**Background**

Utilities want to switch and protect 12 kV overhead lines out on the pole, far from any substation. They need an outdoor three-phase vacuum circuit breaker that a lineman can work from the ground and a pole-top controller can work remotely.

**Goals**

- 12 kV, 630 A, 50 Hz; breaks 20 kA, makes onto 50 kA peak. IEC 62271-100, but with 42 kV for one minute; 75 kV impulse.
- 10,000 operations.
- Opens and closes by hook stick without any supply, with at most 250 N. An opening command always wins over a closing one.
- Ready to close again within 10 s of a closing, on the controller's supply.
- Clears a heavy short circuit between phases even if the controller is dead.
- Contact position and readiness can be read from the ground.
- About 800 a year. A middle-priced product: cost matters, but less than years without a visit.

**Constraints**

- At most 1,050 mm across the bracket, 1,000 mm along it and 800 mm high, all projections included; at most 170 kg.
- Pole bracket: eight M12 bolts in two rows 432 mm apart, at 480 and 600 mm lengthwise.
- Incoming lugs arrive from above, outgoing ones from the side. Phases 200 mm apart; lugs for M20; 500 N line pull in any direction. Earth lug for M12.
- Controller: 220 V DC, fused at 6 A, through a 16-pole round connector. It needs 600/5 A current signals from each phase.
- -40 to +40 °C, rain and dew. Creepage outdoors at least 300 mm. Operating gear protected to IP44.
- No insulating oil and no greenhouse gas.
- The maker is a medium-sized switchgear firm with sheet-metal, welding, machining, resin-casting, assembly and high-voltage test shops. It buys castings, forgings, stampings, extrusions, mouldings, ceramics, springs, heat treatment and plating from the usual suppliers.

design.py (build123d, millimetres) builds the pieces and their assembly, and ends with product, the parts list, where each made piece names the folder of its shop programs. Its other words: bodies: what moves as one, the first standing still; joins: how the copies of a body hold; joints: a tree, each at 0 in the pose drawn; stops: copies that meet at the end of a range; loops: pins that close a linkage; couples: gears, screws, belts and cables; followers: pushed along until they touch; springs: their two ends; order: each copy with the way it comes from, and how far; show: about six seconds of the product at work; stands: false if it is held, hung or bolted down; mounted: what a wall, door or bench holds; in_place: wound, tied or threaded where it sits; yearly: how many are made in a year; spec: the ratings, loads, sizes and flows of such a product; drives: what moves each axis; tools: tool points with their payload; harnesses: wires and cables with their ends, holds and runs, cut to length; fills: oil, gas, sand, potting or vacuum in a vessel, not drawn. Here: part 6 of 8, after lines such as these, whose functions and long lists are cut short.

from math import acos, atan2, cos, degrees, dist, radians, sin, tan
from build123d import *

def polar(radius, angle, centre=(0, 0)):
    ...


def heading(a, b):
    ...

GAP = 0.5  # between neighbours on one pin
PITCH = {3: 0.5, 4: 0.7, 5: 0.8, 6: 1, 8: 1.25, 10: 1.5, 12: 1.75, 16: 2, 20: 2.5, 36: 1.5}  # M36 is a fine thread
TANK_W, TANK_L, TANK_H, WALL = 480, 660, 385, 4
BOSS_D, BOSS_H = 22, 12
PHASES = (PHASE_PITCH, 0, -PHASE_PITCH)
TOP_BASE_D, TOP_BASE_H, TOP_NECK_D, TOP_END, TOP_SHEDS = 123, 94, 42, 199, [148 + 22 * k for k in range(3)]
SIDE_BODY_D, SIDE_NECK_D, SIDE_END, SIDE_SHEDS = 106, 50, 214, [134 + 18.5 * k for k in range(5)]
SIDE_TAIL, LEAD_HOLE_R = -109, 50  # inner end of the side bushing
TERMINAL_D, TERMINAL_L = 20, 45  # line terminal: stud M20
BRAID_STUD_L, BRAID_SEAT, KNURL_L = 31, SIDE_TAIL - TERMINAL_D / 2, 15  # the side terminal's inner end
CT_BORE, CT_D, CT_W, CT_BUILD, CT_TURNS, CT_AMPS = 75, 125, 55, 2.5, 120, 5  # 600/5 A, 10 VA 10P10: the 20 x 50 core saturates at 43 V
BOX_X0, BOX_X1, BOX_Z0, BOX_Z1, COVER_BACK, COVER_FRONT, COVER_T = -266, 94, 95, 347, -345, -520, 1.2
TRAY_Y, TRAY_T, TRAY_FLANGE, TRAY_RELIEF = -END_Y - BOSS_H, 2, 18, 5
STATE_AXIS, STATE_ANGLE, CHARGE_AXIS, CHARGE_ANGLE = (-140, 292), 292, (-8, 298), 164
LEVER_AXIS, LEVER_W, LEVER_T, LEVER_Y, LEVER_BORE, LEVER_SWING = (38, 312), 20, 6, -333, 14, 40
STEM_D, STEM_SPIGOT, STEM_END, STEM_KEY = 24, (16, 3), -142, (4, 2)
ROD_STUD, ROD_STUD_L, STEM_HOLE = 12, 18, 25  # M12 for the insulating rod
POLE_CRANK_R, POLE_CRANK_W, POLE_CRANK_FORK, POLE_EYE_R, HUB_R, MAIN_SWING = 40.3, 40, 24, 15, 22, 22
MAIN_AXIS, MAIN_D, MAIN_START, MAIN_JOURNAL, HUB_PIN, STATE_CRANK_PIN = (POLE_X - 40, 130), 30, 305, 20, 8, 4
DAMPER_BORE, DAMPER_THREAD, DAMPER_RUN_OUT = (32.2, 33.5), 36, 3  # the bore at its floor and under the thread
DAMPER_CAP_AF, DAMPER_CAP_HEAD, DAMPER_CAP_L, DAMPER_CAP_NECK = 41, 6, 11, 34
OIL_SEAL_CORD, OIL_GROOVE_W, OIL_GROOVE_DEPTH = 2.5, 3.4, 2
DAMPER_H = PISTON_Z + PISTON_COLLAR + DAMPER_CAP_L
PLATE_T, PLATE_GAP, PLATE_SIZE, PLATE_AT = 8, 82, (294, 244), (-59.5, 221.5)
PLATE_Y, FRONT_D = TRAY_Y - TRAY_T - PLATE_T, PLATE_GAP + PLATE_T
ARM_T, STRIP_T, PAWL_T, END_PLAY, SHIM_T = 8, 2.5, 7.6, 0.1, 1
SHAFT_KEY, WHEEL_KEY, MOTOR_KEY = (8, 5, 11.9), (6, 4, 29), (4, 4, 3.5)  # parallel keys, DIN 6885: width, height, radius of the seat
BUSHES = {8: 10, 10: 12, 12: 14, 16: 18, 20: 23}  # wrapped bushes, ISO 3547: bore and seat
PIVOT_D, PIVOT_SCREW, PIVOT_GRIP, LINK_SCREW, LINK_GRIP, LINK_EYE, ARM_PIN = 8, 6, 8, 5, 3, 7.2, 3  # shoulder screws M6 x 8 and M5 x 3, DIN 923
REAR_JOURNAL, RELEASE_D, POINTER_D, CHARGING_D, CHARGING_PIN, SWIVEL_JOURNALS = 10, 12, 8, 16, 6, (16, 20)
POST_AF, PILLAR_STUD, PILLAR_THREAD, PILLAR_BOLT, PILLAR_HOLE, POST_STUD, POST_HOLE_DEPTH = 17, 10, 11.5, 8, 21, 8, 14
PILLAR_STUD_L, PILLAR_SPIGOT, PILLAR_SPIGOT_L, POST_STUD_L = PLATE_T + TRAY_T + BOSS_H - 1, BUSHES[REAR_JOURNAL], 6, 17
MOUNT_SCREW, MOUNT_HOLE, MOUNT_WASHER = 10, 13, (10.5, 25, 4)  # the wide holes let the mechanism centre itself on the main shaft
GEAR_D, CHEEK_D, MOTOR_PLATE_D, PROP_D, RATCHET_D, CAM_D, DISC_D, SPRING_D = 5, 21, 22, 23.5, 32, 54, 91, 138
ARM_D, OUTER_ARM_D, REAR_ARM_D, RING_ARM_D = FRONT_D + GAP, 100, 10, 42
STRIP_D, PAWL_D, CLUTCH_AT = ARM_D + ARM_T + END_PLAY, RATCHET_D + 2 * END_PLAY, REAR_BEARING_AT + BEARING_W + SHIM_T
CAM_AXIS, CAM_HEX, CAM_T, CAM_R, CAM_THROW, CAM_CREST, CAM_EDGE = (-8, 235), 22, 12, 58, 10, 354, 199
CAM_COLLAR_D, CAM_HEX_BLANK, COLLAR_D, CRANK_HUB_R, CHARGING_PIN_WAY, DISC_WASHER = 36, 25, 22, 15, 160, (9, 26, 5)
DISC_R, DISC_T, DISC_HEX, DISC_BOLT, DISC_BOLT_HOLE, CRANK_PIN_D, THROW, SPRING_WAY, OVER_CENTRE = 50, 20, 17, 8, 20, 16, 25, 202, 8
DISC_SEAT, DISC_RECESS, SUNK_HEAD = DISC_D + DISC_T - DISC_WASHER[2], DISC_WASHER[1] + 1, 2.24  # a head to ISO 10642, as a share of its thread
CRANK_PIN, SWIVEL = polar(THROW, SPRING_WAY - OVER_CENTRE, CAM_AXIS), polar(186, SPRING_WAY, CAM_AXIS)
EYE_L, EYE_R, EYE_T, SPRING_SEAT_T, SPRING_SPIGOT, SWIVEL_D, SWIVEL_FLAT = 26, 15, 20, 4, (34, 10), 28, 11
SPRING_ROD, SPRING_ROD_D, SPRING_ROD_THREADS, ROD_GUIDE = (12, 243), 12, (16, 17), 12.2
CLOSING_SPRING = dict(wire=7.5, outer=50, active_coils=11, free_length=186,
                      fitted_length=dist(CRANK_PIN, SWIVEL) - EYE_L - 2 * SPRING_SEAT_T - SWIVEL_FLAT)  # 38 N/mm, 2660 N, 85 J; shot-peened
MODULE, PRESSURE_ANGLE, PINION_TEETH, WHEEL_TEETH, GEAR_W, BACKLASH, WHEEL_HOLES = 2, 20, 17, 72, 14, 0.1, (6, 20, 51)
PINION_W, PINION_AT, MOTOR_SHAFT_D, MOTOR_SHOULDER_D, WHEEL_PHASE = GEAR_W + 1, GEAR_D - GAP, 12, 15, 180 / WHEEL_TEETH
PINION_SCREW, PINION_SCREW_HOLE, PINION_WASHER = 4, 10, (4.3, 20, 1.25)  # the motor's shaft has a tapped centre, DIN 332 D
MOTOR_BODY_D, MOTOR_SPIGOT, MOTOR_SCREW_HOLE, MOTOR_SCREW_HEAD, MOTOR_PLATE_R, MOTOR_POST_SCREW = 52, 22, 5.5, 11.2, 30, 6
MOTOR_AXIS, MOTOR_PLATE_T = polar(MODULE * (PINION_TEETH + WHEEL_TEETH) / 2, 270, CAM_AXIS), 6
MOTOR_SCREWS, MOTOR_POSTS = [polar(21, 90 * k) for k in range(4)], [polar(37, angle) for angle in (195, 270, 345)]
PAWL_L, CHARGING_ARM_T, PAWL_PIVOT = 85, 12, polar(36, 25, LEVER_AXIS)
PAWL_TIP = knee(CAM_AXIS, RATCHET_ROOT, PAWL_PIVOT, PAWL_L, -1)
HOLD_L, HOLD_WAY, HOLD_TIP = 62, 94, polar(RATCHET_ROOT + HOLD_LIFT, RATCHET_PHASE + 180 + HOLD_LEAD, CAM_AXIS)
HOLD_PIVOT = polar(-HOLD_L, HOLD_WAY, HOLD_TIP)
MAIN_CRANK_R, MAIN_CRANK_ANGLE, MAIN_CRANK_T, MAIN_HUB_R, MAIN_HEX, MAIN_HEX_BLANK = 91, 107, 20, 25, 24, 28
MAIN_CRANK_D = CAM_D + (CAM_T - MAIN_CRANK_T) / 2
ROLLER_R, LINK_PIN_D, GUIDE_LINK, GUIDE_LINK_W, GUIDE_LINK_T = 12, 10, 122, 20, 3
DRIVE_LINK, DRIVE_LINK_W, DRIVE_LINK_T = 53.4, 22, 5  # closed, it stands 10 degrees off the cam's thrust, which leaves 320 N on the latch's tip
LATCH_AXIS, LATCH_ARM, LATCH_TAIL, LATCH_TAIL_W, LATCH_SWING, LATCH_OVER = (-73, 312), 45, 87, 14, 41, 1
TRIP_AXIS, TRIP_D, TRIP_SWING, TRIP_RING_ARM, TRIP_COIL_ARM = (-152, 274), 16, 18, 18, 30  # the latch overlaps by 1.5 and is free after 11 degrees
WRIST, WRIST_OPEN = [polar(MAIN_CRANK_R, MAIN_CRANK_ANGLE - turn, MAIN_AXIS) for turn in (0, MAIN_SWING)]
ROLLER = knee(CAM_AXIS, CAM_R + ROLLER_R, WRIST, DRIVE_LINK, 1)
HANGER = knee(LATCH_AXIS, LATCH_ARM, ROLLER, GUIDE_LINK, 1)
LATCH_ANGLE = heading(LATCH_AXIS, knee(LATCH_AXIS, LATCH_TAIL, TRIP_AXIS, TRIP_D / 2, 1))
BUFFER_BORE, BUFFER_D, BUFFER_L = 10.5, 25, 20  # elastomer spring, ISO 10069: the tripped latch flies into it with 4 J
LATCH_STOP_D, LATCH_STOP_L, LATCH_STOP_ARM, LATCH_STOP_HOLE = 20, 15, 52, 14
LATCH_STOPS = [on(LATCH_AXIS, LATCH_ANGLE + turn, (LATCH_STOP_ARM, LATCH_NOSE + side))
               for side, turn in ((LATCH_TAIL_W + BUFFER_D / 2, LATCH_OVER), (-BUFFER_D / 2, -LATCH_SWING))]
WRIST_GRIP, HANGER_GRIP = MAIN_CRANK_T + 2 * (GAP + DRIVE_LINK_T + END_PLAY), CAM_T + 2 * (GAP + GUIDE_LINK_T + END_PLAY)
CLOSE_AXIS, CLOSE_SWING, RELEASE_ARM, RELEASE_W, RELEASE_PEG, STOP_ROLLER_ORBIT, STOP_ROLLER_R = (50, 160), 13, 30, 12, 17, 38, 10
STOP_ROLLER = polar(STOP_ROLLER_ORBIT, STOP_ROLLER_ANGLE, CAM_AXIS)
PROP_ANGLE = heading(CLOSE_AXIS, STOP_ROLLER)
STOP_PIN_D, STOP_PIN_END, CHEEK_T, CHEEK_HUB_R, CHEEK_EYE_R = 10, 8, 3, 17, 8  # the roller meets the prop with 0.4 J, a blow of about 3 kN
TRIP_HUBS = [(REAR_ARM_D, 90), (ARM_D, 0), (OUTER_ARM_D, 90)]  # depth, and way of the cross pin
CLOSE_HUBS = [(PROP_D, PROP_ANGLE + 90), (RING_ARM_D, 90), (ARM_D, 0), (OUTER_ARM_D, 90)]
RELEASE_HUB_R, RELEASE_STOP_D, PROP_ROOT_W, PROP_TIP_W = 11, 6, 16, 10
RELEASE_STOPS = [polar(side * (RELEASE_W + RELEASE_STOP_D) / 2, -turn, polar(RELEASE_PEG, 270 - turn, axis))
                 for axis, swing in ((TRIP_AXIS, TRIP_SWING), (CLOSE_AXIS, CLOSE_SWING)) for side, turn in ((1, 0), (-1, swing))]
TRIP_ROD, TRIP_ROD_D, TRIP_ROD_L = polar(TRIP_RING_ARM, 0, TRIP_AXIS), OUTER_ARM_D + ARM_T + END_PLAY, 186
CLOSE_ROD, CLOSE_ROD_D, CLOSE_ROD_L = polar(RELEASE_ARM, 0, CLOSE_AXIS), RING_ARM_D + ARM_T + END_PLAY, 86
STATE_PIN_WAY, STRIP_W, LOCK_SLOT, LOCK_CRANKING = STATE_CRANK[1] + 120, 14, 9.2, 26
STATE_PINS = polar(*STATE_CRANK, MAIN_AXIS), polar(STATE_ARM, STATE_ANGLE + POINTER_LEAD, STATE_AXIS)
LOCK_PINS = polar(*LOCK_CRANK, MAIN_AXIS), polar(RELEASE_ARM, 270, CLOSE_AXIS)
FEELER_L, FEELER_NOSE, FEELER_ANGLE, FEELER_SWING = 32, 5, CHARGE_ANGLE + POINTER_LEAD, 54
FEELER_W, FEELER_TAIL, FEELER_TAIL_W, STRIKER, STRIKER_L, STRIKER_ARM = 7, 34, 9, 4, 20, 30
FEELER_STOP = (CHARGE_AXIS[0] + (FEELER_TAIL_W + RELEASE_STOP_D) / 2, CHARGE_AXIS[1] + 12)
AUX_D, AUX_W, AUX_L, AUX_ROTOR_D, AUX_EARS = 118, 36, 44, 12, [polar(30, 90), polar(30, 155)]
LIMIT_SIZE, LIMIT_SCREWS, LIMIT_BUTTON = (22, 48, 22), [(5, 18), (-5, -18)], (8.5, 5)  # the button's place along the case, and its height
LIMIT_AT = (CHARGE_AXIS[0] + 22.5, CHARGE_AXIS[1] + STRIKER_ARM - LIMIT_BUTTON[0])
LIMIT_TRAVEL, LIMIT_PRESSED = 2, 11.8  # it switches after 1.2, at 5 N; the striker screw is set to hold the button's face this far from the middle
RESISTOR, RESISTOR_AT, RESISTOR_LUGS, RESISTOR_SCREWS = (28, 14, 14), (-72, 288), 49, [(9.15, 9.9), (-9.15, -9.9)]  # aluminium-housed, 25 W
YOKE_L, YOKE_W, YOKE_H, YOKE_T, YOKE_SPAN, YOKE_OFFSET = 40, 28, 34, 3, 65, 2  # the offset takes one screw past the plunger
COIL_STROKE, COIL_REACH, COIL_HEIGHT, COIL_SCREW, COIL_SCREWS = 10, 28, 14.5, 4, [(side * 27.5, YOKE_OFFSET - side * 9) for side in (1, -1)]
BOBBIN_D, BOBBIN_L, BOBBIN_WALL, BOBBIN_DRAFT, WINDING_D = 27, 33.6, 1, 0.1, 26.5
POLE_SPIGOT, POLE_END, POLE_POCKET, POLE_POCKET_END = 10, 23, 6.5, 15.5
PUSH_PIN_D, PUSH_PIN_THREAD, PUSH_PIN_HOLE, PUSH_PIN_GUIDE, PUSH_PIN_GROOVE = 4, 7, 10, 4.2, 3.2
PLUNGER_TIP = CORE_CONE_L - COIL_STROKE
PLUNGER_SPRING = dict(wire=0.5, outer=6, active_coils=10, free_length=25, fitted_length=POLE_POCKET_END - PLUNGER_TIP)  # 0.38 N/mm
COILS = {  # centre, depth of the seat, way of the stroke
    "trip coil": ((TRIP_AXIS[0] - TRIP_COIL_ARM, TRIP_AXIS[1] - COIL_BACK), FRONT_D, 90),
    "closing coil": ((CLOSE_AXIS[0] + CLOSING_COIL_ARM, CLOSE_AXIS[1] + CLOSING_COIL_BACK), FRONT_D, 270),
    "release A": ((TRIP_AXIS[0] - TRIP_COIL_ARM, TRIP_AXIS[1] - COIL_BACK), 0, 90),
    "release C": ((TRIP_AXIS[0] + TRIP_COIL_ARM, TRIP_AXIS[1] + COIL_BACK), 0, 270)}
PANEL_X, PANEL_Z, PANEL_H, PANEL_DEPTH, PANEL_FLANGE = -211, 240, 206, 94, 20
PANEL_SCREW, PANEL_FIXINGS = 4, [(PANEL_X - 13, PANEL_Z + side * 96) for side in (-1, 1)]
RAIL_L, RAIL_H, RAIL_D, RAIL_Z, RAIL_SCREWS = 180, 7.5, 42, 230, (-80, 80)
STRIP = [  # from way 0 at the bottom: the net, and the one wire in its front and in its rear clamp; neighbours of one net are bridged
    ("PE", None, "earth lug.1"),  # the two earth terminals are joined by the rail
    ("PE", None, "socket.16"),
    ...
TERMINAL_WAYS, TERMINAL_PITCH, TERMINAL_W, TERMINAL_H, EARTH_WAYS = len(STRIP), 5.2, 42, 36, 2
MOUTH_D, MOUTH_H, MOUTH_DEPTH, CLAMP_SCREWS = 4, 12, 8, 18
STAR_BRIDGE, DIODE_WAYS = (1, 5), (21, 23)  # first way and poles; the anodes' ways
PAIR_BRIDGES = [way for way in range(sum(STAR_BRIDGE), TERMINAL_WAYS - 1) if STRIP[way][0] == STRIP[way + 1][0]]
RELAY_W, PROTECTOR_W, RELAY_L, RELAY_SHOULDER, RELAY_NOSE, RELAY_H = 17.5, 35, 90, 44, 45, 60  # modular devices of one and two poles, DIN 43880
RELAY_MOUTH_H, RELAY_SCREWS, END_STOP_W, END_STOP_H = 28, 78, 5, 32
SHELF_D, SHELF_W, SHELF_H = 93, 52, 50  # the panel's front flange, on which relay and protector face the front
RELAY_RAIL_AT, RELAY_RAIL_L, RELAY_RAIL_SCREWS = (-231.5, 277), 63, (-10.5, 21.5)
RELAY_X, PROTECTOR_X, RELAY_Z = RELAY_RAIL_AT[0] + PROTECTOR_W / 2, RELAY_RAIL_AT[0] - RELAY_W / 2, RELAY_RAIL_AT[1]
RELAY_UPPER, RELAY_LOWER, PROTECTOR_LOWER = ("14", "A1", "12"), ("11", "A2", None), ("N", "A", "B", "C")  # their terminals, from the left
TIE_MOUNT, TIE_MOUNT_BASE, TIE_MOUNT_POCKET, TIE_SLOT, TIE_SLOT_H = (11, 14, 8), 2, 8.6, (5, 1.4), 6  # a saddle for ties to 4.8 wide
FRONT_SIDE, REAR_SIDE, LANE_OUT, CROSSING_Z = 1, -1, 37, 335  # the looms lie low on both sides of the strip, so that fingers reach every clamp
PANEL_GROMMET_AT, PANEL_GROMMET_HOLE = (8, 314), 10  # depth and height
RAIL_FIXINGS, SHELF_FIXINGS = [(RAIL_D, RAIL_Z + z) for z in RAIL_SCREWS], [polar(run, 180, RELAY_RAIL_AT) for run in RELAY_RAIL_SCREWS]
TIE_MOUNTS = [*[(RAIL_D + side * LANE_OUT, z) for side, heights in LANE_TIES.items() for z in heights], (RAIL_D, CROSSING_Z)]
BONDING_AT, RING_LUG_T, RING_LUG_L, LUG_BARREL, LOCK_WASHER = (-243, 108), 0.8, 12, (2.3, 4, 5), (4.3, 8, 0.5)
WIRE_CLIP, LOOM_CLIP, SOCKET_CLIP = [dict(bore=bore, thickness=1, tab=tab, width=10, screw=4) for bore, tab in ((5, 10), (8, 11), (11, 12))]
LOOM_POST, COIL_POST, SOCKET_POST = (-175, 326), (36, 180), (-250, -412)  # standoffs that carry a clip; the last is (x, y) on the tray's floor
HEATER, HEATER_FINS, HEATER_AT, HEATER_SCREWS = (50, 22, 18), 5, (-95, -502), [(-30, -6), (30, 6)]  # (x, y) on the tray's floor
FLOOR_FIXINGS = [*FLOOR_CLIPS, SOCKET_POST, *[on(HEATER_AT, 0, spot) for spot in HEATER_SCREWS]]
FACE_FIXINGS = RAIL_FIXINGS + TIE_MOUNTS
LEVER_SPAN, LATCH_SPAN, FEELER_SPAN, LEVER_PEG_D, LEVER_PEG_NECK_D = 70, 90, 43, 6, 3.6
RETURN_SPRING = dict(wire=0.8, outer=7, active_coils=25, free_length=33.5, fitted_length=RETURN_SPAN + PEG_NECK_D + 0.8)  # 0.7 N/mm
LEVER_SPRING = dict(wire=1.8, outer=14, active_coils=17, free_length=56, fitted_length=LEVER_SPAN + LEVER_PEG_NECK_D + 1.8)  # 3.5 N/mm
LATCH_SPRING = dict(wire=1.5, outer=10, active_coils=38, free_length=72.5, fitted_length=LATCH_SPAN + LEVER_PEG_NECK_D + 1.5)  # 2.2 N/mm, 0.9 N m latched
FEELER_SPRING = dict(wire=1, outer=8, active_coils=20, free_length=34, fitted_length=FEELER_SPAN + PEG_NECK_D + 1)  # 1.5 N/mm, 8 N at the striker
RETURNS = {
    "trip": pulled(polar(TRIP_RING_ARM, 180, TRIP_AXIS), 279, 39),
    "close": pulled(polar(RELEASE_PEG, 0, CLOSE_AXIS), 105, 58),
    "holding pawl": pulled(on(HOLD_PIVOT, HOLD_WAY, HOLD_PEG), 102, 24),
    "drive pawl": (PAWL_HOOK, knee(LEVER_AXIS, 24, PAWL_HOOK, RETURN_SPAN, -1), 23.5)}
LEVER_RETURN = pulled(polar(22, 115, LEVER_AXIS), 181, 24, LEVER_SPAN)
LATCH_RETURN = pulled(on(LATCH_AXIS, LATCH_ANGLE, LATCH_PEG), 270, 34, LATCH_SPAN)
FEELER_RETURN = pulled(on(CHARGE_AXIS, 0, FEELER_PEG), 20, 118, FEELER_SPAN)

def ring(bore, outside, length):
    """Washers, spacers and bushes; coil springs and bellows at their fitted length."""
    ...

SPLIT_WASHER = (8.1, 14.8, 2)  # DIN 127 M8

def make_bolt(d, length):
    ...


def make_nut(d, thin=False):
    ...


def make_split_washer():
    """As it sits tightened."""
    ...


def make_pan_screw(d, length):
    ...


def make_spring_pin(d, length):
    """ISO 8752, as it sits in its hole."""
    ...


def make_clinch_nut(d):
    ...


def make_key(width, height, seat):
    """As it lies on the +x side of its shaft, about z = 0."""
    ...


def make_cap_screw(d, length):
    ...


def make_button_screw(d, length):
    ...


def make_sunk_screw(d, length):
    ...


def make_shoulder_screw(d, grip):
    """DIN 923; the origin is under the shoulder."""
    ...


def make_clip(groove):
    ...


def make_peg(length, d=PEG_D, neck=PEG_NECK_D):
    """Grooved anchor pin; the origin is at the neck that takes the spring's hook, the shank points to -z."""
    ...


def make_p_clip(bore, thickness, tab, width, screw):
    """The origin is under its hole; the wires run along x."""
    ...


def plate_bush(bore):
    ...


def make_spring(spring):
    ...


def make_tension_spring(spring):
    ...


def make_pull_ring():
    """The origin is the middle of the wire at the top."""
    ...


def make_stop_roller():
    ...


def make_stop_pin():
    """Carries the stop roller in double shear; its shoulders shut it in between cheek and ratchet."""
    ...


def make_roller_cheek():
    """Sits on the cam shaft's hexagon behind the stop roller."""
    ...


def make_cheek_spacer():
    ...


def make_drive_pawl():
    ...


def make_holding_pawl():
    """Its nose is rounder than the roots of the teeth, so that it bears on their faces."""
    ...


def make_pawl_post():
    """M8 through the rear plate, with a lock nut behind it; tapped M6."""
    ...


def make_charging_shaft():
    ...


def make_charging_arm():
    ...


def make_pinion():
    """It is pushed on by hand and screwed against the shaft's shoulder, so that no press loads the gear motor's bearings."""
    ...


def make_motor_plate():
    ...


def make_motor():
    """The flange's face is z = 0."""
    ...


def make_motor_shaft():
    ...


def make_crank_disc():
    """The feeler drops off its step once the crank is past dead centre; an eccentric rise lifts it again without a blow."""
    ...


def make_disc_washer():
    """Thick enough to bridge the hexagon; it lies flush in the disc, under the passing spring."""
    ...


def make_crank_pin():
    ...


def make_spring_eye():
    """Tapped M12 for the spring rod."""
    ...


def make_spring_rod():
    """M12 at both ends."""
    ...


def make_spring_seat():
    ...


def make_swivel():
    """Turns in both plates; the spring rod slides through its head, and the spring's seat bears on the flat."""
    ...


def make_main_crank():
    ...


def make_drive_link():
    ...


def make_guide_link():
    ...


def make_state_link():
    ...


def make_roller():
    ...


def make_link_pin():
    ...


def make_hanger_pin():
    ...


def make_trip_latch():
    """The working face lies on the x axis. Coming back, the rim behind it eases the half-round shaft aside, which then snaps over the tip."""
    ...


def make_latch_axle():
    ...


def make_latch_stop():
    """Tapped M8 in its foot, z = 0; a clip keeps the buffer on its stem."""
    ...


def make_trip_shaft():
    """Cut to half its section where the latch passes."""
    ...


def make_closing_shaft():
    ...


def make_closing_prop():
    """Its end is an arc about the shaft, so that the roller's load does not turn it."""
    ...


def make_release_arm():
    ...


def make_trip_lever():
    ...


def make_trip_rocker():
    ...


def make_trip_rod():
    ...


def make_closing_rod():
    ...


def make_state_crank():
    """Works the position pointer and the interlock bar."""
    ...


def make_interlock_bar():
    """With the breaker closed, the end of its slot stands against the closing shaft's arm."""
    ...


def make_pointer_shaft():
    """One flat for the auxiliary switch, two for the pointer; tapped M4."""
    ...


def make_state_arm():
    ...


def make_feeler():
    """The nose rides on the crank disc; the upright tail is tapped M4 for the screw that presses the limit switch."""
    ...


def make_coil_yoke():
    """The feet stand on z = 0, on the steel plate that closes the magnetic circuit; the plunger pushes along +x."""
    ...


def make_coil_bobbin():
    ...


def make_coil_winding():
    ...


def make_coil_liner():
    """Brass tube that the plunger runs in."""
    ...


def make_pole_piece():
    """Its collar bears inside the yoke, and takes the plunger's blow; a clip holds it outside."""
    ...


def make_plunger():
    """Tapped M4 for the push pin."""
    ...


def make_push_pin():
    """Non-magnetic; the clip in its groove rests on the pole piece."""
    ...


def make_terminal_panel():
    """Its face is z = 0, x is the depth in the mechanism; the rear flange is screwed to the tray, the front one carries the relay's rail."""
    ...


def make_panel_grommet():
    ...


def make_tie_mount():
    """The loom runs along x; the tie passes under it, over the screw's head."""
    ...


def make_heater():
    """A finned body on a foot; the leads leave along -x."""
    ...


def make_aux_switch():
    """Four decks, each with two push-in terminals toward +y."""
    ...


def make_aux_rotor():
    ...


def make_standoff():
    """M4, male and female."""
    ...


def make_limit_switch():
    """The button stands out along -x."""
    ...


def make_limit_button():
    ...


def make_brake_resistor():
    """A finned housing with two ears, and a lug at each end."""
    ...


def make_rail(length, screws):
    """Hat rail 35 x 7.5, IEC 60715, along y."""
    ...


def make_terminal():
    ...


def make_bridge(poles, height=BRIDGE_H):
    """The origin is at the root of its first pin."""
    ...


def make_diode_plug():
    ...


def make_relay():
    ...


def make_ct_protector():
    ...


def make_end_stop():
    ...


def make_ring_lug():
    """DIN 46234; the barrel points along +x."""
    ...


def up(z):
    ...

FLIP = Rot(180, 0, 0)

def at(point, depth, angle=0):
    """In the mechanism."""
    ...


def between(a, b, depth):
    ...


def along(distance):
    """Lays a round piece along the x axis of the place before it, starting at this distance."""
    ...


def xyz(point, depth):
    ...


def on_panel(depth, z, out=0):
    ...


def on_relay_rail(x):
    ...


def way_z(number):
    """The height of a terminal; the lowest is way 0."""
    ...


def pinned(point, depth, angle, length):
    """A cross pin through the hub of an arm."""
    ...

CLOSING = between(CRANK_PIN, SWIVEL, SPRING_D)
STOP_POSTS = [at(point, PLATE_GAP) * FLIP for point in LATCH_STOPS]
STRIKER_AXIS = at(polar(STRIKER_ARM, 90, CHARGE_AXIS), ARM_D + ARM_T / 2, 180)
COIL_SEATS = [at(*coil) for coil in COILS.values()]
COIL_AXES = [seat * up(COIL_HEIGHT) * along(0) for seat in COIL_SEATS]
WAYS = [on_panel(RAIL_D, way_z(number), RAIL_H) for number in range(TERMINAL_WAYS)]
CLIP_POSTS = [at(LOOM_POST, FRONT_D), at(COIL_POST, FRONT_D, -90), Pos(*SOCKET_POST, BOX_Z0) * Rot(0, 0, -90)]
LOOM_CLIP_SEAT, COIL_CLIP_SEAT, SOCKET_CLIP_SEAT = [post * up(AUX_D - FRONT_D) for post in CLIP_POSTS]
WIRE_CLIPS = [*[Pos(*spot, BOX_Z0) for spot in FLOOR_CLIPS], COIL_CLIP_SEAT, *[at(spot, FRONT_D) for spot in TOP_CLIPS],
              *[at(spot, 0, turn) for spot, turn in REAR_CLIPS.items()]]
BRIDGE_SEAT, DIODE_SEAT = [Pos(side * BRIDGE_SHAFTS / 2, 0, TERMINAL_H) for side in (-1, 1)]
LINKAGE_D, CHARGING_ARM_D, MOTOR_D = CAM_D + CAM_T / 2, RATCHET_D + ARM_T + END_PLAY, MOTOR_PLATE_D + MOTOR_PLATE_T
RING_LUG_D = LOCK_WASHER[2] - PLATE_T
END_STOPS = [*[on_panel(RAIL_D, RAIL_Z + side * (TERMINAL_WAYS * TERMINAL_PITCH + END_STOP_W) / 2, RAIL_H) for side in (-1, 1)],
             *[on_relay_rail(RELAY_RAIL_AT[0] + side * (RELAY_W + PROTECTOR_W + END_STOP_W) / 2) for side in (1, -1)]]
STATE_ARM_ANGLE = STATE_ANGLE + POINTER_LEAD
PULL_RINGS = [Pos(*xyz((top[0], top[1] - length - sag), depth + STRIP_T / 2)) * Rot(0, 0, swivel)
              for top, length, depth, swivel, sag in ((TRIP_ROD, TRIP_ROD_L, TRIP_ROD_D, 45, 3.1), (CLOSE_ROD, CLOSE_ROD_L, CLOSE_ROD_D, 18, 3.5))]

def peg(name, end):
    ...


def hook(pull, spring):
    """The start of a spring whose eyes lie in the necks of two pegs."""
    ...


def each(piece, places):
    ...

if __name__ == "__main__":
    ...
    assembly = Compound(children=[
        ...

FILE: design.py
        at(CAM_AXIS, CHEEK_D) * make_roller_cheek(),  # Roller cheek-1
        at(CAM_AXIS, CHEEK_D + CHEEK_T) * make_cheek_spacer(),  # Cheek spacer-1
        at(STOP_ROLLER, 0) * make_stop_pin(),  # Stop pin-1
        at(STOP_ROLLER, (CHEEK_D + CHEEK_T + RATCHET_D - PAWL_T) / 2) * make_stop_roller(),  # Stop roller-1
        at(CAM_AXIS, DISC_D) * make_crank_disc(),  # Crank disc-1
        at(CAM_AXIS, DISC_SEAT) * make_disc_washer(),  # Disc washer-1
        at(CAM_AXIS, DISC_D + DISC_T) * make_sunk_screw(DISC_BOLT, 20),  # Disc bolt-1
        at(CRANK_PIN, 0) * make_crank_pin(),  # Crank pin-1
        CLOSING * make_spring_eye(),  # Spring eye-1
        CLOSING * up(-EYE_T / 2) * ring(CRANK_PIN_D, BUSHES[CRANK_PIN_D], EYE_T),  # Eye bush-1
        CLOSING * along(SPRING_ROD[0]) * make_spring_rod(),  # Spring rod-1
        *each(make_nut(12, thin=True), [CLOSING * along(SPRING_ROD[1] - 2 - k * SPRING_ROD_D / 2) for k in (2, 1)]),  # Keeper nut
        *each(make_spring_seat(), [CLOSING * along(EYE_L), CLOSING * along(dist(CRANK_PIN, SWIVEL) - SWIVEL_FLAT) * FLIP]),  # Spring seat
        CLOSING * along(EYE_L + SPRING_SEAT_T) * make_spring(CLOSING_SPRING),  # Closing spring-1
        at(SWIVEL, 0, heading(CRANK_PIN, SWIVEL)) * make_swivel(),  # Swivel-1
        at(MOTOR_AXIS, MOTOR_PLATE_D) * make_motor_plate(),  # Motor plate-1
        *each(ring(6.4, 12, MOTOR_PLATE_D), [at(MOTOR_AXIS, 0) * Pos(*point) for point in MOTOR_POSTS]),  # Motor spacer
        *each(make_cap_screw(MOTOR_POST_SCREW, 35), [at(MOTOR_AXIS, MOTOR_D) * Pos(*point) for point in MOTOR_POSTS]),  # Motor plate screw
        *each(make_sunk_screw(5, 12), [at(MOTOR_AXIS, MOTOR_PLATE_D) * Pos(*point) * FLIP for point in MOTOR_SCREWS]),  # Motor screw
        at(MOTOR_AXIS, MOTOR_D) * make_motor(),  # Motor-1
        at(MOTOR_AXIS, MOTOR_D, 90) * make_motor_shaft(),  # Motor shaft-1
        at(MOTOR_AXIS, PINION_AT + PINION_W / 2, 90) * make_key(*MOTOR_KEY),  # Motor key-1
        at(MOTOR_AXIS, PINION_AT, 90) * make_pinion(),  # Pinion-1
        at(MOTOR_AXIS, PINION_AT) * FLIP * ring(*PINION_WASHER),  # Pinion washer-1
        at(MOTOR_AXIS, PINION_AT - PINION_WASHER[2]) * FLIP * make_button_screw(PINION_SCREW, 10),  # Pinion screw-1
        at(LEVER_AXIS, 0) * make_charging_shaft(),  # Charging shaft-1
        at(LEVER_AXIS, CHARGING_ARM_D) * make_charging_arm(),  # Charging arm-1
        at(LEVER_AXIS, CHARGING_ARM_D + CHARGING_ARM_T / 2, CHARGING_PIN_WAY) * along(-15) * make_spring_pin(6, 30),  # Charging pin-1
        between(PAWL_PIVOT, PAWL_TIP, PAWL_D) * make_drive_pawl(),  # Drive pawl-1
        at(HOLD_PIVOT, PAWL_D, HOLD_WAY) * make_holding_pawl(),  # Holding pawl-1
        at(HOLD_PIVOT, 0) * make_pawl_post(),  # Pawl post-1
        at(HOLD_PIVOT, -PLATE_T) * FLIP * make_nut(POST_STUD),  # Post nut-1
        *each(make_shoulder_screw(PIVOT_SCREW, PIVOT_GRIP), [at(PAWL_PIVOT, CHARGING_ARM_D) * FLIP, at(HOLD_PIVOT, RATCHET_D - END_PLAY)]),  # Pivot screw
        *each(make_clip(12), [at(LEVER_AXIS, FRONT_D + END_PLAY, 180), at(CRANK_PIN, SPRING_D + EYE_T / 2 + END_PLAY, 180)]),  # Large clip
        at(MAIN_AXIS, MAIN_CRANK_D, MAIN_CRANK_ANGLE) * make_main_crank(),  # Main crank-1
        *each(make_drive_link(), [between(WRIST, ROLLER, depth)
                                  for depth in (MAIN_CRANK_D - GAP - DRIVE_LINK_T, MAIN_CRANK_D + MAIN_CRANK_T + GAP)]),  # Drive link
        *each(make_guide_link(), [between(HANGER, ROLLER, depth) for depth in (CAM_D - GAP - GUIDE_LINK_T, CAM_D + CAM_T + GAP)]),  # Guide link
        at(ROLLER, CAM_D) * make_roller(),  # Roller-1
        at(ROLLER, CAM_D) * ring(LINK_PIN_D, BUSHES[LINK_PIN_D], CAM_T),  # Roller bush-1
        *each(make_link_pin(), [at(point, LINKAGE_D) for point in (WRIST, ROLLER)]),  # Link pin
        at(HANGER, LINKAGE_D) * make_hanger_pin(),  # Hanger pin-1
        *each(make_clip(8), [at(point, LINKAGE_D, 270) * Rot(turn, 0, 0) * up(grip / 2)
                             for point, grip in ((WRIST, WRIST_GRIP), (ROLLER, WRIST_GRIP), (HANGER, HANGER_GRIP)) for turn in (0, 180)]),  # Link clip
        at(LATCH_AXIS, CAM_D, LATCH_ANGLE) * make_trip_latch(),  # Trip latch-1
        at(LATCH_AXIS, 0) * make_latch_axle(),  # Latch axle-1
        at(LATCH_AXIS, CAM_D + CAM_T + END_PLAY, 270) * make_clip(10),  # Latch clip-1
        *each(make_latch_stop(), STOP_POSTS),  # Latch stop
        *each(ring(BUFFER_BORE, BUFFER_D, BUFFER_L), [place * up(LATCH_STOP_L) for place in STOP_POSTS]),  # Latch buffer
        *each(make_clip(8), [place * up(LATCH_STOP_L + BUFFER_L) for place in STOP_POSTS]),  # Buffer clip
        *each(make_split_washer(), [at(point, FRONT_D) for point in LATCH_STOPS]),  # Stop lock washer
        *each(make_bolt(8, 20), [at(point, FRONT_D + SPLIT_WASHER[2]) for point in LATCH_STOPS]),  # Stop bolt
        at(TRIP_AXIS, 0) * make_trip_shaft(),  # Trip shaft-1
        at(CLOSE_AXIS, 0) * make_closing_shaft(),  # Closing shaft-1

        at(CLOSE_AXIS, PROP_D, PROP_ANGLE) * make_closing_prop(),  # Closing prop-1
        at(TRIP_AXIS, REAR_ARM_D) * make_trip_lever(),  # Trip lever-1
        at(TRIP_AXIS, OUTER_ARM_D) * make_trip_rocker(),  # Trip rocker-1
        *each(make_release_arm(), [at(TRIP_AXIS, ARM_D, 270), at(CLOSE_AXIS, RING_ARM_D), at(CLOSE_AXIS, ARM_D, 270),
                                   at(CLOSE_AXIS, OUTER_ARM_D)]),  # Release arm
        *each(make_spring_pin(3, 20), [pinned(axis, *hub, 20) for axis, hubs in ((TRIP_AXIS, TRIP_HUBS), (CLOSE_AXIS, CLOSE_HUBS)) for hub in hubs]),  # Arm pin
        *each(make_spring_pin(RELEASE_STOP_D, 16), [at(point, PLATE_GAP) for point in RELEASE_STOPS]),  # Release stop
        at(TRIP_ROD, TRIP_ROD_D, 270) * make_trip_rod(),  # Trip rod-1
        at(CLOSE_ROD, CLOSE_ROD_D, 270) * make_closing_rod(),  # Closing rod-1
        *each(make_pull_ring(), PULL_RINGS),  # Pull ring
        at(MAIN_AXIS, ARM_D) * make_state_crank(),  # State crank-1
        pinned(MAIN_AXIS, ARM_D, STATE_PIN_WAY, 30) * make_spring_pin(4, 30),  # State crank pin-1
        between(*STATE_PINS, STRIP_D) * make_state_link(),  # State link-1
        at(STATE_AXIS, ARM_D, STATE_ARM_ANGLE) * make_state_arm(),  # State arm-1
        at(LOCK_PINS[0], STRIP_D) * make_interlock_bar(),  # Interlock bar-1
        *each(make_shoulder_screw(LINK_SCREW, LINK_GRIP), [*[at(point, ARM_D + ARM_T) for point in STATE_PINS + LOCK_PINS],
                                                           at(TRIP_ROD, OUTER_ARM_D + ARM_T), at(CLOSE_ROD, RING_ARM_D + ARM_T)]),  # Link screw
        *each(plate_bush(POINTER_D), [at(point, PLATE_GAP) for point in (STATE_AXIS, CHARGE_AXIS)]),  # Pointer bush
        *each(make_pointer_shaft(), [at(STATE_AXIS, 0, STATE_ANGLE), at(CHARGE_AXIS, 0, CHARGE_ANGLE)]),  # Pointer shaft
        *each(make_clip(6), [at(point, PLATE_GAP - END_PLAY, 270) * FLIP for point in (STATE_AXIS, CHARGE_AXIS)]),  # Pointer clip
        *each(make_spring_pin(3, 16), [pinned(STATE_AXIS, ARM_D, STATE_ARM_ANGLE + 90, 16), pinned(CHARGE_AXIS, ARM_D, FEELER_ANGLE + 90, 16)]),  # Pointer pin
        at(CHARGE_AXIS, ARM_D) * make_feeler(),  # Feeler-1
        at(FEELER_STOP, PLATE_GAP) * make_spring_pin(RELEASE_STOP_D, 16),  # Feeler stop-1
        STRIKER_AXIS * along(FEELER_TAIL_W / 2) * Rot(0, 0, 90) * make_nut(STRIKER),  # Striker nut-1
        STRIKER_AXIS * along(STRIKER_L + LIMIT_PRESSED + CHARGE_AXIS[0] - LIMIT_AT[0]) * make_pan_screw(STRIKER, STRIKER_L),  # Striker screw-1
        *each(make_tension_spring(RETURN_SPRING), [hook(pull, RETURN_SPRING) for pull in RETURNS.values()]),  # Return spring
        hook(LEVER_RETURN, LEVER_SPRING) * make_tension_spring(LEVER_SPRING),  # Lever spring-1
        hook(LATCH_RETURN, LATCH_SPRING) * make_tension_spring(LATCH_SPRING),  # Latch spring-1
        hook(FEELER_RETURN, FEELER_SPRING) * make_tension_spring(FEELER_SPRING),  # Feeler spring-1
        *each(make_peg(18), [peg("close", 0), peg("holding pawl", 0) * FLIP, peg("drive pawl", 0) * FLIP]),  # Short peg
        *each(make_peg(30), [at(*FEELER_RETURN[::2]), peg("trip", 0), peg("drive pawl", 1) * FLIP]),  # Peg
        *each(make_peg(35), [peg("close", 1) * FLIP, peg("holding pawl", 1)]),  # Anchor peg
        *each(make_peg(35, LEVER_PEG_D, LEVER_PEG_NECK_D), [at(*LEVER_RETURN[::2]) * FLIP, at(*LEVER_RETURN[1:]), at(*LATCH_RETURN[::2]) * FLIP]),  # Lever peg
        at(*LATCH_RETURN[1:]) * make_peg(45, LEVER_PEG_D, LEVER_PEG_NECK_D),  # Latch peg-1
        *each(make_peg(50), [at(*FEELER_RETURN[1:]), peg("trip", 1)]),  # Long peg
        *each(make_coil_yoke(), COIL_SEATS),  # Coil yoke
        *each(make_coil_bobbin(), COIL_AXES),  # Coil bobbin
        *each(make_coil_winding(), COIL_AXES[:2]),  # Shunt winding
        *each(make_coil_winding(), COIL_AXES[2:]),  # Overcurrent winding
        *each(make_coil_liner(), [axis * up(-YOKE_L / 2) for axis in COIL_AXES]),  # Coil liner
        *each(make_pole_piece(), COIL_AXES),  # Pole piece
        *each(make_clip(8), [axis * up(YOKE_L / 2) for axis in COIL_AXES]),  # Pole clip
        *each(make_plunger(), COIL_AXES),  # Plunger
        *each(make_push_pin(), COIL_AXES),  # Push pin
        *each(make_clip(PUSH_PIN_GROOVE), [axis * up(POLE_END) for axis in COIL_AXES]),  # Push pin clip
        *each(make_spring(PLUNGER_SPRING), [axis * up(PLUNGER_TIP) for axis in COIL_AXES]),  # Plunger spring
        *each(make_pan_screw(COIL_SCREW, 10), [seat * Pos(*point, YOKE_T) for seat in COIL_SEATS for point in COIL_SCREWS]),  # Coil screw
        *each(make_standoff(), [at(STATE_AXIS, FRONT_D) * Pos(*ear) for ear in AUX_EARS] + CLIP_POSTS),  # Standoff
        at(STATE_AXIS, AUX_D) * make_aux_switch(),  # Auxiliary switch-1
        at(STATE_AXIS, AUX_D, STATE_ANGLE) * make_aux_rotor(),  # Auxiliary rotor-1
        *each(make_pan_screw(4, 8), [at(STATE_AXIS, AUX_D) * Pos(*ear, 2) for ear in AUX_EARS]),  # Switch screw
        at(LIMIT_AT, FRONT_D) * make_limit_switch(),  # Limit switch-1
        at(LIMIT_AT, FRONT_D) * Pos(-LIMIT_PRESSED, *LIMIT_BUTTON) * make_limit_button(),  # Limit button-1
        *each(make_pan_screw(3, 30), [at(LIMIT_AT, FRONT_D) * Pos(*point, LIMIT_SIZE[2]) for point in LIMIT_SCREWS]),  # Limit screw
        at(RESISTOR_AT, FRONT_D) * make_brake_resistor(),  # Brake resistor-1
        *each(make_pan_screw(3, 8), [at(RESISTOR_AT, FRONT_D) * Pos(*point, 2) for point in RESISTOR_SCREWS]),  # Resistor screw
        on_panel(0, PANEL_Z) * make_terminal_panel(),  # Terminal panel-1
        *each(make_clinch_nut(PANEL_SCREW), [*[on_panel(*point, -TRAY_T) * FLIP for point in FACE_FIXINGS],
                                             *[at(point, SHELF_D - TRAY_T) * FLIP for point in SHELF_FIXINGS]]),  # Panel nut
        *each(make_pan_screw(PANEL_SCREW, 6), [at(point, TRAY_T - PLATE_T) for point in PANEL_FIXINGS]),  # Panel screw
        on_panel(*PANEL_GROMMET_AT) * make_panel_grommet(),  # Panel grommet-1
        on_panel(RAIL_D, RAIL_Z) * make_rail(RAIL_L, RAIL_SCREWS),  # Rail-1
        at(RELAY_RAIL_AT, SHELF_D, 90) * make_rail(RELAY_RAIL_L, RELAY_RAIL_SCREWS),  # Relay rail-1
        *each(make_pan_screw(PANEL_SCREW, 6), [on_panel(*point, 1) for point in RAIL_FIXINGS]
              + [at(point, SHELF_D + 1) for point in SHELF_FIXINGS]),  # Rail screw
        *each(make_terminal(), WAYS[EARTH_WAYS:]),  # Terminal
        *each(make_terminal(), WAYS[:EARTH_WAYS]),  # Earth terminal
        WAYS[STAR_BRIDGE[0]] * BRIDGE_SEAT * make_bridge(STAR_BRIDGE[1]),  # Star bridge-1
        *each(make_bridge(2), [WAYS[number] * BRIDGE_SEAT for number in PAIR_BRIDGES]),  # Bridge
        *each(make_diode_plug(), [WAYS[number] * DIODE_SEAT for number in DIODE_WAYS]),  # Diode plug
        on_relay_rail(RELAY_X) * make_relay(),  # Relay-1
        on_relay_rail(PROTECTOR_X) * make_ct_protector(),  # CT protector-1
        *each(make_end_stop(), END_STOPS),  # End stop
        *each(make_tie_mount(), [on_panel(*point) for point in TIE_MOUNTS]),  # Tie mount
        *each(make_pan_screw(PANEL_SCREW, 6), [on_panel(*point, TIE_MOUNT_BASE) for point in TIE_MOUNTS]),  # Tie screw
        *each(make_p_clip(**WIRE_CLIP), WIRE_CLIPS),  # Wire clip
        LOOM_CLIP_SEAT * make_p_clip(**LOOM_CLIP),  # Loom clip-1
        SOCKET_CLIP_SEAT * make_p_clip(**SOCKET_CLIP),  # Socket clip-1
        *each(make_pan_screw(PANEL_SCREW, 6), [place * up(2 * WIRE_CLIP["thickness"])
                                               for place in (*WIRE_CLIPS, LOOM_CLIP_SEAT, SOCKET_CLIP_SEAT)]),  # Clip screw
        Pos(*HEATER_AT, BOX_Z0) * make_heater(),  # Heater-1
        *each(make_pan_screw(PANEL_SCREW, 6), [Pos(*HEATER_AT, BOX_Z0) * Pos(*point, 2) for point in HEATER_SCREWS]),  # Heater screw
        at(BONDING_AT, -PLATE_T) * ring(*LOCK_WASHER),  # Lock washer-1
        at(BONDING_AT, RING_LUG_D, 90) * make_ring_lug(),  # Ring lug-1
        at(BONDING_AT, RING_LUG_D + RING_LUG_T) * make_pan_screw(PANEL_SCREW, 6),  # Bonding screw-1
    ])


def copies(name, count):
    return [f"{name}-{n + 1}" for n in range(count)]


def some(name, *numbers):
    return [f"{name}-{n}" for n in numbers]


def nth(number, *names):
    return [f"{name}-{number}" for name in names]


def made(material, finish, *names, **more):
    return {name: {"folder": name.lower().replace(" ", "_"), "material": material, "finish": finish, **more,
                   **({"threads": THREADS[name]} if name in THREADS else {})} for name in names}


def standard(name, finish="zinc steel"):
    return {"bought": name, "finish": finish}


def bought(name, material="steel", finish="zinc steel", **more):
    return {"bought": name, "material": material, "finish": finish, **more}


def thread(d, start, end, male=True, spot=(0, 0)):
    return {"male": male, "d": d, "pitch": PITCH[d], "from": [*spot, start], "to": [*spot, end]}


THREADS = {  # where made pieces screw together
    "Boss": [thread(PILLAR_STUD, BOSS_H, 0, male=False)],
    "Mounting boss": [thread(MOUNT_SCREW, BOSS_H, 0, male=False)],
    "Pillar": [thread(PILLAR_STUD, PILLAR_THREAD - PILLAR_STUD_L, -PILLAR_STUD_L)],
    "Pawl post": [thread(POST_STUD, 0, -POST_STUD_L)],
    "Rear plate": [thread(POST_STUD, PLATE_T, 0, False, HOLD_PIVOT)],
    "Top terminal": [thread(TERMINAL_D, TOP_END + TERMINAL_L, TOP_END)],
    "Side terminal": [thread(TERMINAL_D, SIDE_TAIL, SIDE_TAIL - BRAID_STUD_L), thread(TERMINAL_D, SIDE_END + TERMINAL_L, SIDE_END)],
    "Moving stem": [thread(ROD_STUD, STEM_END, STEM_END + ROD_STUD_L, male=False)],
    "Rod stud": [thread(ROD_STUD, 0, ROD_STUD_L)],
    "Damper body": [thread(DAMPER_THREAD, DAMPER_H - OIL_GROOVE_W, DAMPER_H - DAMPER_CAP_L, male=False)],
    "Damper cap": [thread(DAMPER_THREAD, -OIL_GROOVE_W, -DAMPER_CAP_L)],
    "Spring rod": [thread(SPRING_ROD_D, 0, SPRING_ROD_THREADS[0])],
    "Push pin": [thread(PUSH_PIN_D, PLUNGER_TIP, PLUNGER_TIP - PUSH_PIN_THREAD)],
    "Plunger": [thread(PUSH_PIN_D, PLUNGER_TIP, PLUNGER_TIP - PUSH_PIN_THREAD, male=False)],
    "Spring eye": [{**thread(SPRING_ROD_D, 0, 0, male=False), "from": [EYE_L, 0, 0], "to": [BUSHES[CRANK_PIN_D] / 2, 0, 0]}],
}


def joined(how, base, *others):
    return [[other, base, how] for other in others]


def paired(how, firsts, seconds):
    return [[a, b, how] for a, b in zip(firsts, seconds)]


ABOVE, BELOW, FRONT, BEHIND, LEFT, RIGHT = [0, 0, 1], [0, 0, -1], [0, -1, 0], [0, 1, 0], [-1, 0, 0], [1, 0, 0]
CLOCKWISE, HATCH = BEHIND, [TANK_W, 0, 0]


def toward(angle, length=1):
    x, z = polar(length, angle)
    return [x, 0, z]


def put(names, way, travel):
    return {"put": [names] if isinstance(names, str) else names, "from": way, "travel": travel}


def led(names, *moves):
    return {"put": [names] if isinstance(names, str) else names, "path": list(moves)}


def swung(name, pivot, angle):
    """It goes in from the front, standing this far clockwise, and is then turned into its place."""
    return {**put(name, FRONT, 130), "turn": {"at": xyz(pivot, 0), "axis": CLOCKWISE, "angle": angle}}


def aside(group, first, *steps):
    return {"group": group, "steps": [{"put": [first]}, *steps]}


def hinge(name, parent, point, depth, swing=None, **more):
    limits = {"range": swing} if swing else {}
    return {"name": name, "type": "hinge", "on": parent, "moves": name, "at": xyz(point, depth), "axis": CLOCKWISE, **limits, **more}


def slide(name, parent, point, way, travel, **more):
    return {"name": name, "type": "slide", "on": parent, "moves": name, "at": point, "axis": way, "range": travel, **more}


def loop(a, b, point, depth, slot=None):
    return {"between": [a, b], "at": xyz(point, depth), "axis": CLOCKWISE, **({"type": "slot", "along": slot} if slot else {})}


def hooked(copy, mover, anchor, pull, spring=RETURN_SPRING):
    start = hook(pull, spring)
    return {"copy": copy, "from": [mover, start.position], "to": [anchor, (start * up(spring["fitted_length"])).position]}


GREY, RESIN, SILVER, PLATED, BRIGHT, DARK = "#8d9798 paint", "#8e2720 plastic", "#b9bdc3 paint", "zinc steel", "stainless steel", "blackened steel"
POLES = list(zip((1, 2, 3), "ABC", PHASES))
SOLENOIDS, TRIP_COILS = list(enumerate(COILS, 1)), ("trip coil", "release A", "release C")
DOUBLERS = copies("Roof doubler", 3) + copies("Wall doubler", 3)
DRIVE_BOSSES = copies("Boss", 2) + copies("Mounting boss", 4)
WINDINGS = copies("Shunt winding", 2) + copies("Overcurrent winding", 2)
TERMINALS = copies("Earth terminal", EARTH_WAYS) + copies("Terminal", TERMINAL_WAYS - EARTH_WAYS)
TRAY_NUTS, PANEL_NUTS = copies("Tray nut", 3 + len(FLOOR_FIXINGS)), copies("Panel nut", len(FACE_FIXINGS + SHELF_FIXINGS))
STRIP_PLUGS = ["Star bridge-1", *copies("Bridge", len(PAIR_BRIDGES)), *copies("Diode plug", len(DIODE_WAYS))]
REAR_BUSHES = [*copies("Lever bush", 2), *copies("Rear bush", 2)]
FRONT_BUSHES = [*copies("Front bush", 2), "Lever bush-3", *copies("Release bush", 2), *copies("Pointer bush", 2)]
UNLATCHED = {"trip": TRIP_SWING, "latch": LATCH_SWING}
TRIPPED = {**UNLATCHED, "main": MAIN_SWING}
MOTOR_RATIO = WHEEL_TEETH / PINION_TEETH
GEAR_MOTOR, CLUTCH = "planetary gear motor 220 V DC 70 W, 20 rpm, 15 N m", "one-way sprag clutch bearing 30 x 62 x 16 with two keyways, 138 N m"
AUXILIARY = "rotary auxiliary switch 3 NO 1 NC, 250 V 5 A, hollow shaft, push-in terminals"
LIMIT = "snap-action switch with leads, two poles, double-break contacts with magnetic blow-out, 250 V DC 5 A"


# Wiring, in fine-stranded 600 V wire with thin PTFE insulation: it stays supple in frost, and bears the cure of coils and bushings. Each end has
# a marker with its net, and each solder joint a shrink sleeve. No wire crosses a joint. Points are (x, z, depth)
CT_WIRE, CONTROL_WIRE, UNIT_LEAD = 2.5, 1.5, 0.75  # mm2: transformer circuits and earth; control; the leads that a control unit comes with
SECONDARY_AMPS, COIL_AMPS, MOTOR_AMPS, SMALL_AMPS = 630 / CT_TURNS, 3.4, 0.5, 0.05
NETS = {net: (size, colour, amps) for size, colour, amps, *nets in [
    (CT_WIRE, "yellow", SECONDARY_AMPS, "CTA", "IA"), (CT_WIRE, "orange", SECONDARY_AMPS, "IB"), (CT_WIRE, "red", SECONDARY_AMPS, "CTC", "IC"),
    (CT_WIRE, "black", SECONDARY_AMPS, "IN"), (CT_WIRE, "green-yellow", 0, "PE"),
    (CONTROL_WIRE, "brown", MOTOR_AMPS, "CHARGE+", "MOTOR", "BRAKE"), (CONTROL_WIRE, "blue", MOTOR_AMPS, "CHARGE-"),
    (CONTROL_WIRE, "grey", COIL_AMPS, "CLOSE+", "CLOSE1", "CLOSE2", "CLOSE3"), (CONTROL_WIRE, "grey", SMALL_AMPS, "BLOCK"),
    (CONTROL_WIRE, "violet", COIL_AMPS, "TRIP+", "TRIP1"), (CONTROL_WIRE, "blue", COIL_AMPS, "CLOSE-", "TRIP-"),
    (CONTROL_WIRE, "white", SMALL_AMPS, "HEAT+", "STATE1", "STATE2"), (CONTROL_WIRE, "blue", SMALL_AMPS, "HEAT-")] for net in nets}
CLAMPS = {pin: (way, side) for way, (net, *pins) in enumerate(STRIP) for pin, side in zip(pins, (FRONT_SIDE, REAR_SIDE)) if pin}
LIMIT_LINKS = {"14": ("BRAKE", "resistor 1"), "23": ("CLOSE1", "relay 12"), "24": ("CLOSE2", "auxiliary 41")}  # the only wires that bypass the strip

MOUTH_X, UNIT_MOUTH_D = PANEL_X - RAIL_H - MOUTH_H, SHELF_D + RAIL_H + RELAY_MOUTH_H
OVER_UNITS, UNDER_UNITS = LOOM_POST[1] + LOOM_CLIP["tab"], way_z(CLAMPS["protector.C"][0])
BEND_ROOM, BREAKOUT, LEAD_PITCH = 12, 15, 2.8  # what a bend takes; the least way from a hold to a branch; between wires that lie side by side
COIL_LEADS = {"trip coil": -14, "closing coil": 8, "release A": 5, "release C": -4}  # where they leave the winding, above its middle
WALL_RUN_X, GLAND_GRIP_D, RISER_X, FORK_D = -226, 14, -203, 98  # down the tank's wall; the gland's seal; past the lower release's yoke; over the shelf
LIMIT_OUTLET, LIMIT_OUTLET_R, LUG_JOINT = (LIMIT_AT[0] - 5, 336), 2, (23, 1)  # on the switch's face; on the resistor's lugs
AUX_TAILS = {"42": 42, "34": 45, "33": 60, "14": 50, "13": 65, "24": 60, "23": 70}  # from the auxiliary switch to its clip, enough to draw a ferrule out
LAID, CLAMPED = "Loom clip-1", "Star bridge-1"  # the steps after which the looms are tied, and their ends go into the terminals


def boxed(x, z, depth):
    return xyz((x, z), depth)


def lane(side, z, wires=4):
    """The middle of a loom on the tie mounts beside the strip."""
    return PANEL_X - TIE_MOUNT[2] - LEAD_PITCH * wires**0.5 / 2, z, RAIL_D + side * LANE_OUT


def wire_end(copy, by, point, out, **more):
    return {"on": copy, "by": by, "at": boxed(*point), "out": out, **more}


def coil_outlet(name):
    (x, z), seat, way = COILS[name]
    return x - WINDING_D / 2, z + COIL_LEADS[name], seat + COIL_HEIGHT


def coil_ends(*names):
    return {name: wire_end(WINDINGS[list(COILS).index(name)], "lead", coil_outlet(name), LEFT, row=FRONT, pitch=LEAD_PITCH) for name in names}


def unit_mouth(pin):
    """A terminal of the relay or of the protector."""
    for centre, width, pins, side in ((RELAY_X, RELAY_W, RELAY_UPPER, 1), (RELAY_X, RELAY_W, RELAY_LOWER, -1),
                                      (PROTECTOR_X, PROTECTOR_W, PROTECTOR_LOWER, -1)):
        if pin in pins:
            return centre + width * ((pins.index(pin) + 0.5) / len(pins) - 0.5), RELAY_Z + side * RELAY_L / 2, UNIT_MOUTH_D


def relay_ends(pins, out):
    return {f"relay {pin}": wire_end("Relay-1", "ferrule", unit_mouth(pin), out, after=CLAMPED) for pin in pins if pin}


def clip_middle(seat, clip=WIRE_CLIP):
    x, y, z = (seat * Pos(0, clip["tab"], clip["thickness"] + clip["bore"] / 2)).position
    return x, z, PLATE_Y - y


def held(point, way, **by):
    return {**by, "at": boxed(*point), "along": way}


def wire_clips(way, *numbers):
    return {f"clip {n}": held(clip_middle(WIRE_CLIPS[n - 1]), way, by=f"Wire clip-{n}") for n in numbers}


def dressed(start, points, end, cover=None):
    """A run that is bent by hand along its points, which give its length."""
    return {"via": [start, *[boxed(*point) for point in points], end], "dressed": True, **({"cover": cover} if cover else {})}


def wired(net, start, end, own_lead):
    size, colour, amps = NETS[net]
    return [net, start, end, f"{UNIT_LEAD if own_lead and size == CONTROL_WIRE else size} mm2 PTFE {colour}", amps]


def harness(name, after, ends, holds=(), runs=(), wires=()):
    return {"name": name, "after": after, "ends": ends, "holds": dict(holds), "runs": list(runs), "wires": list(wires)}
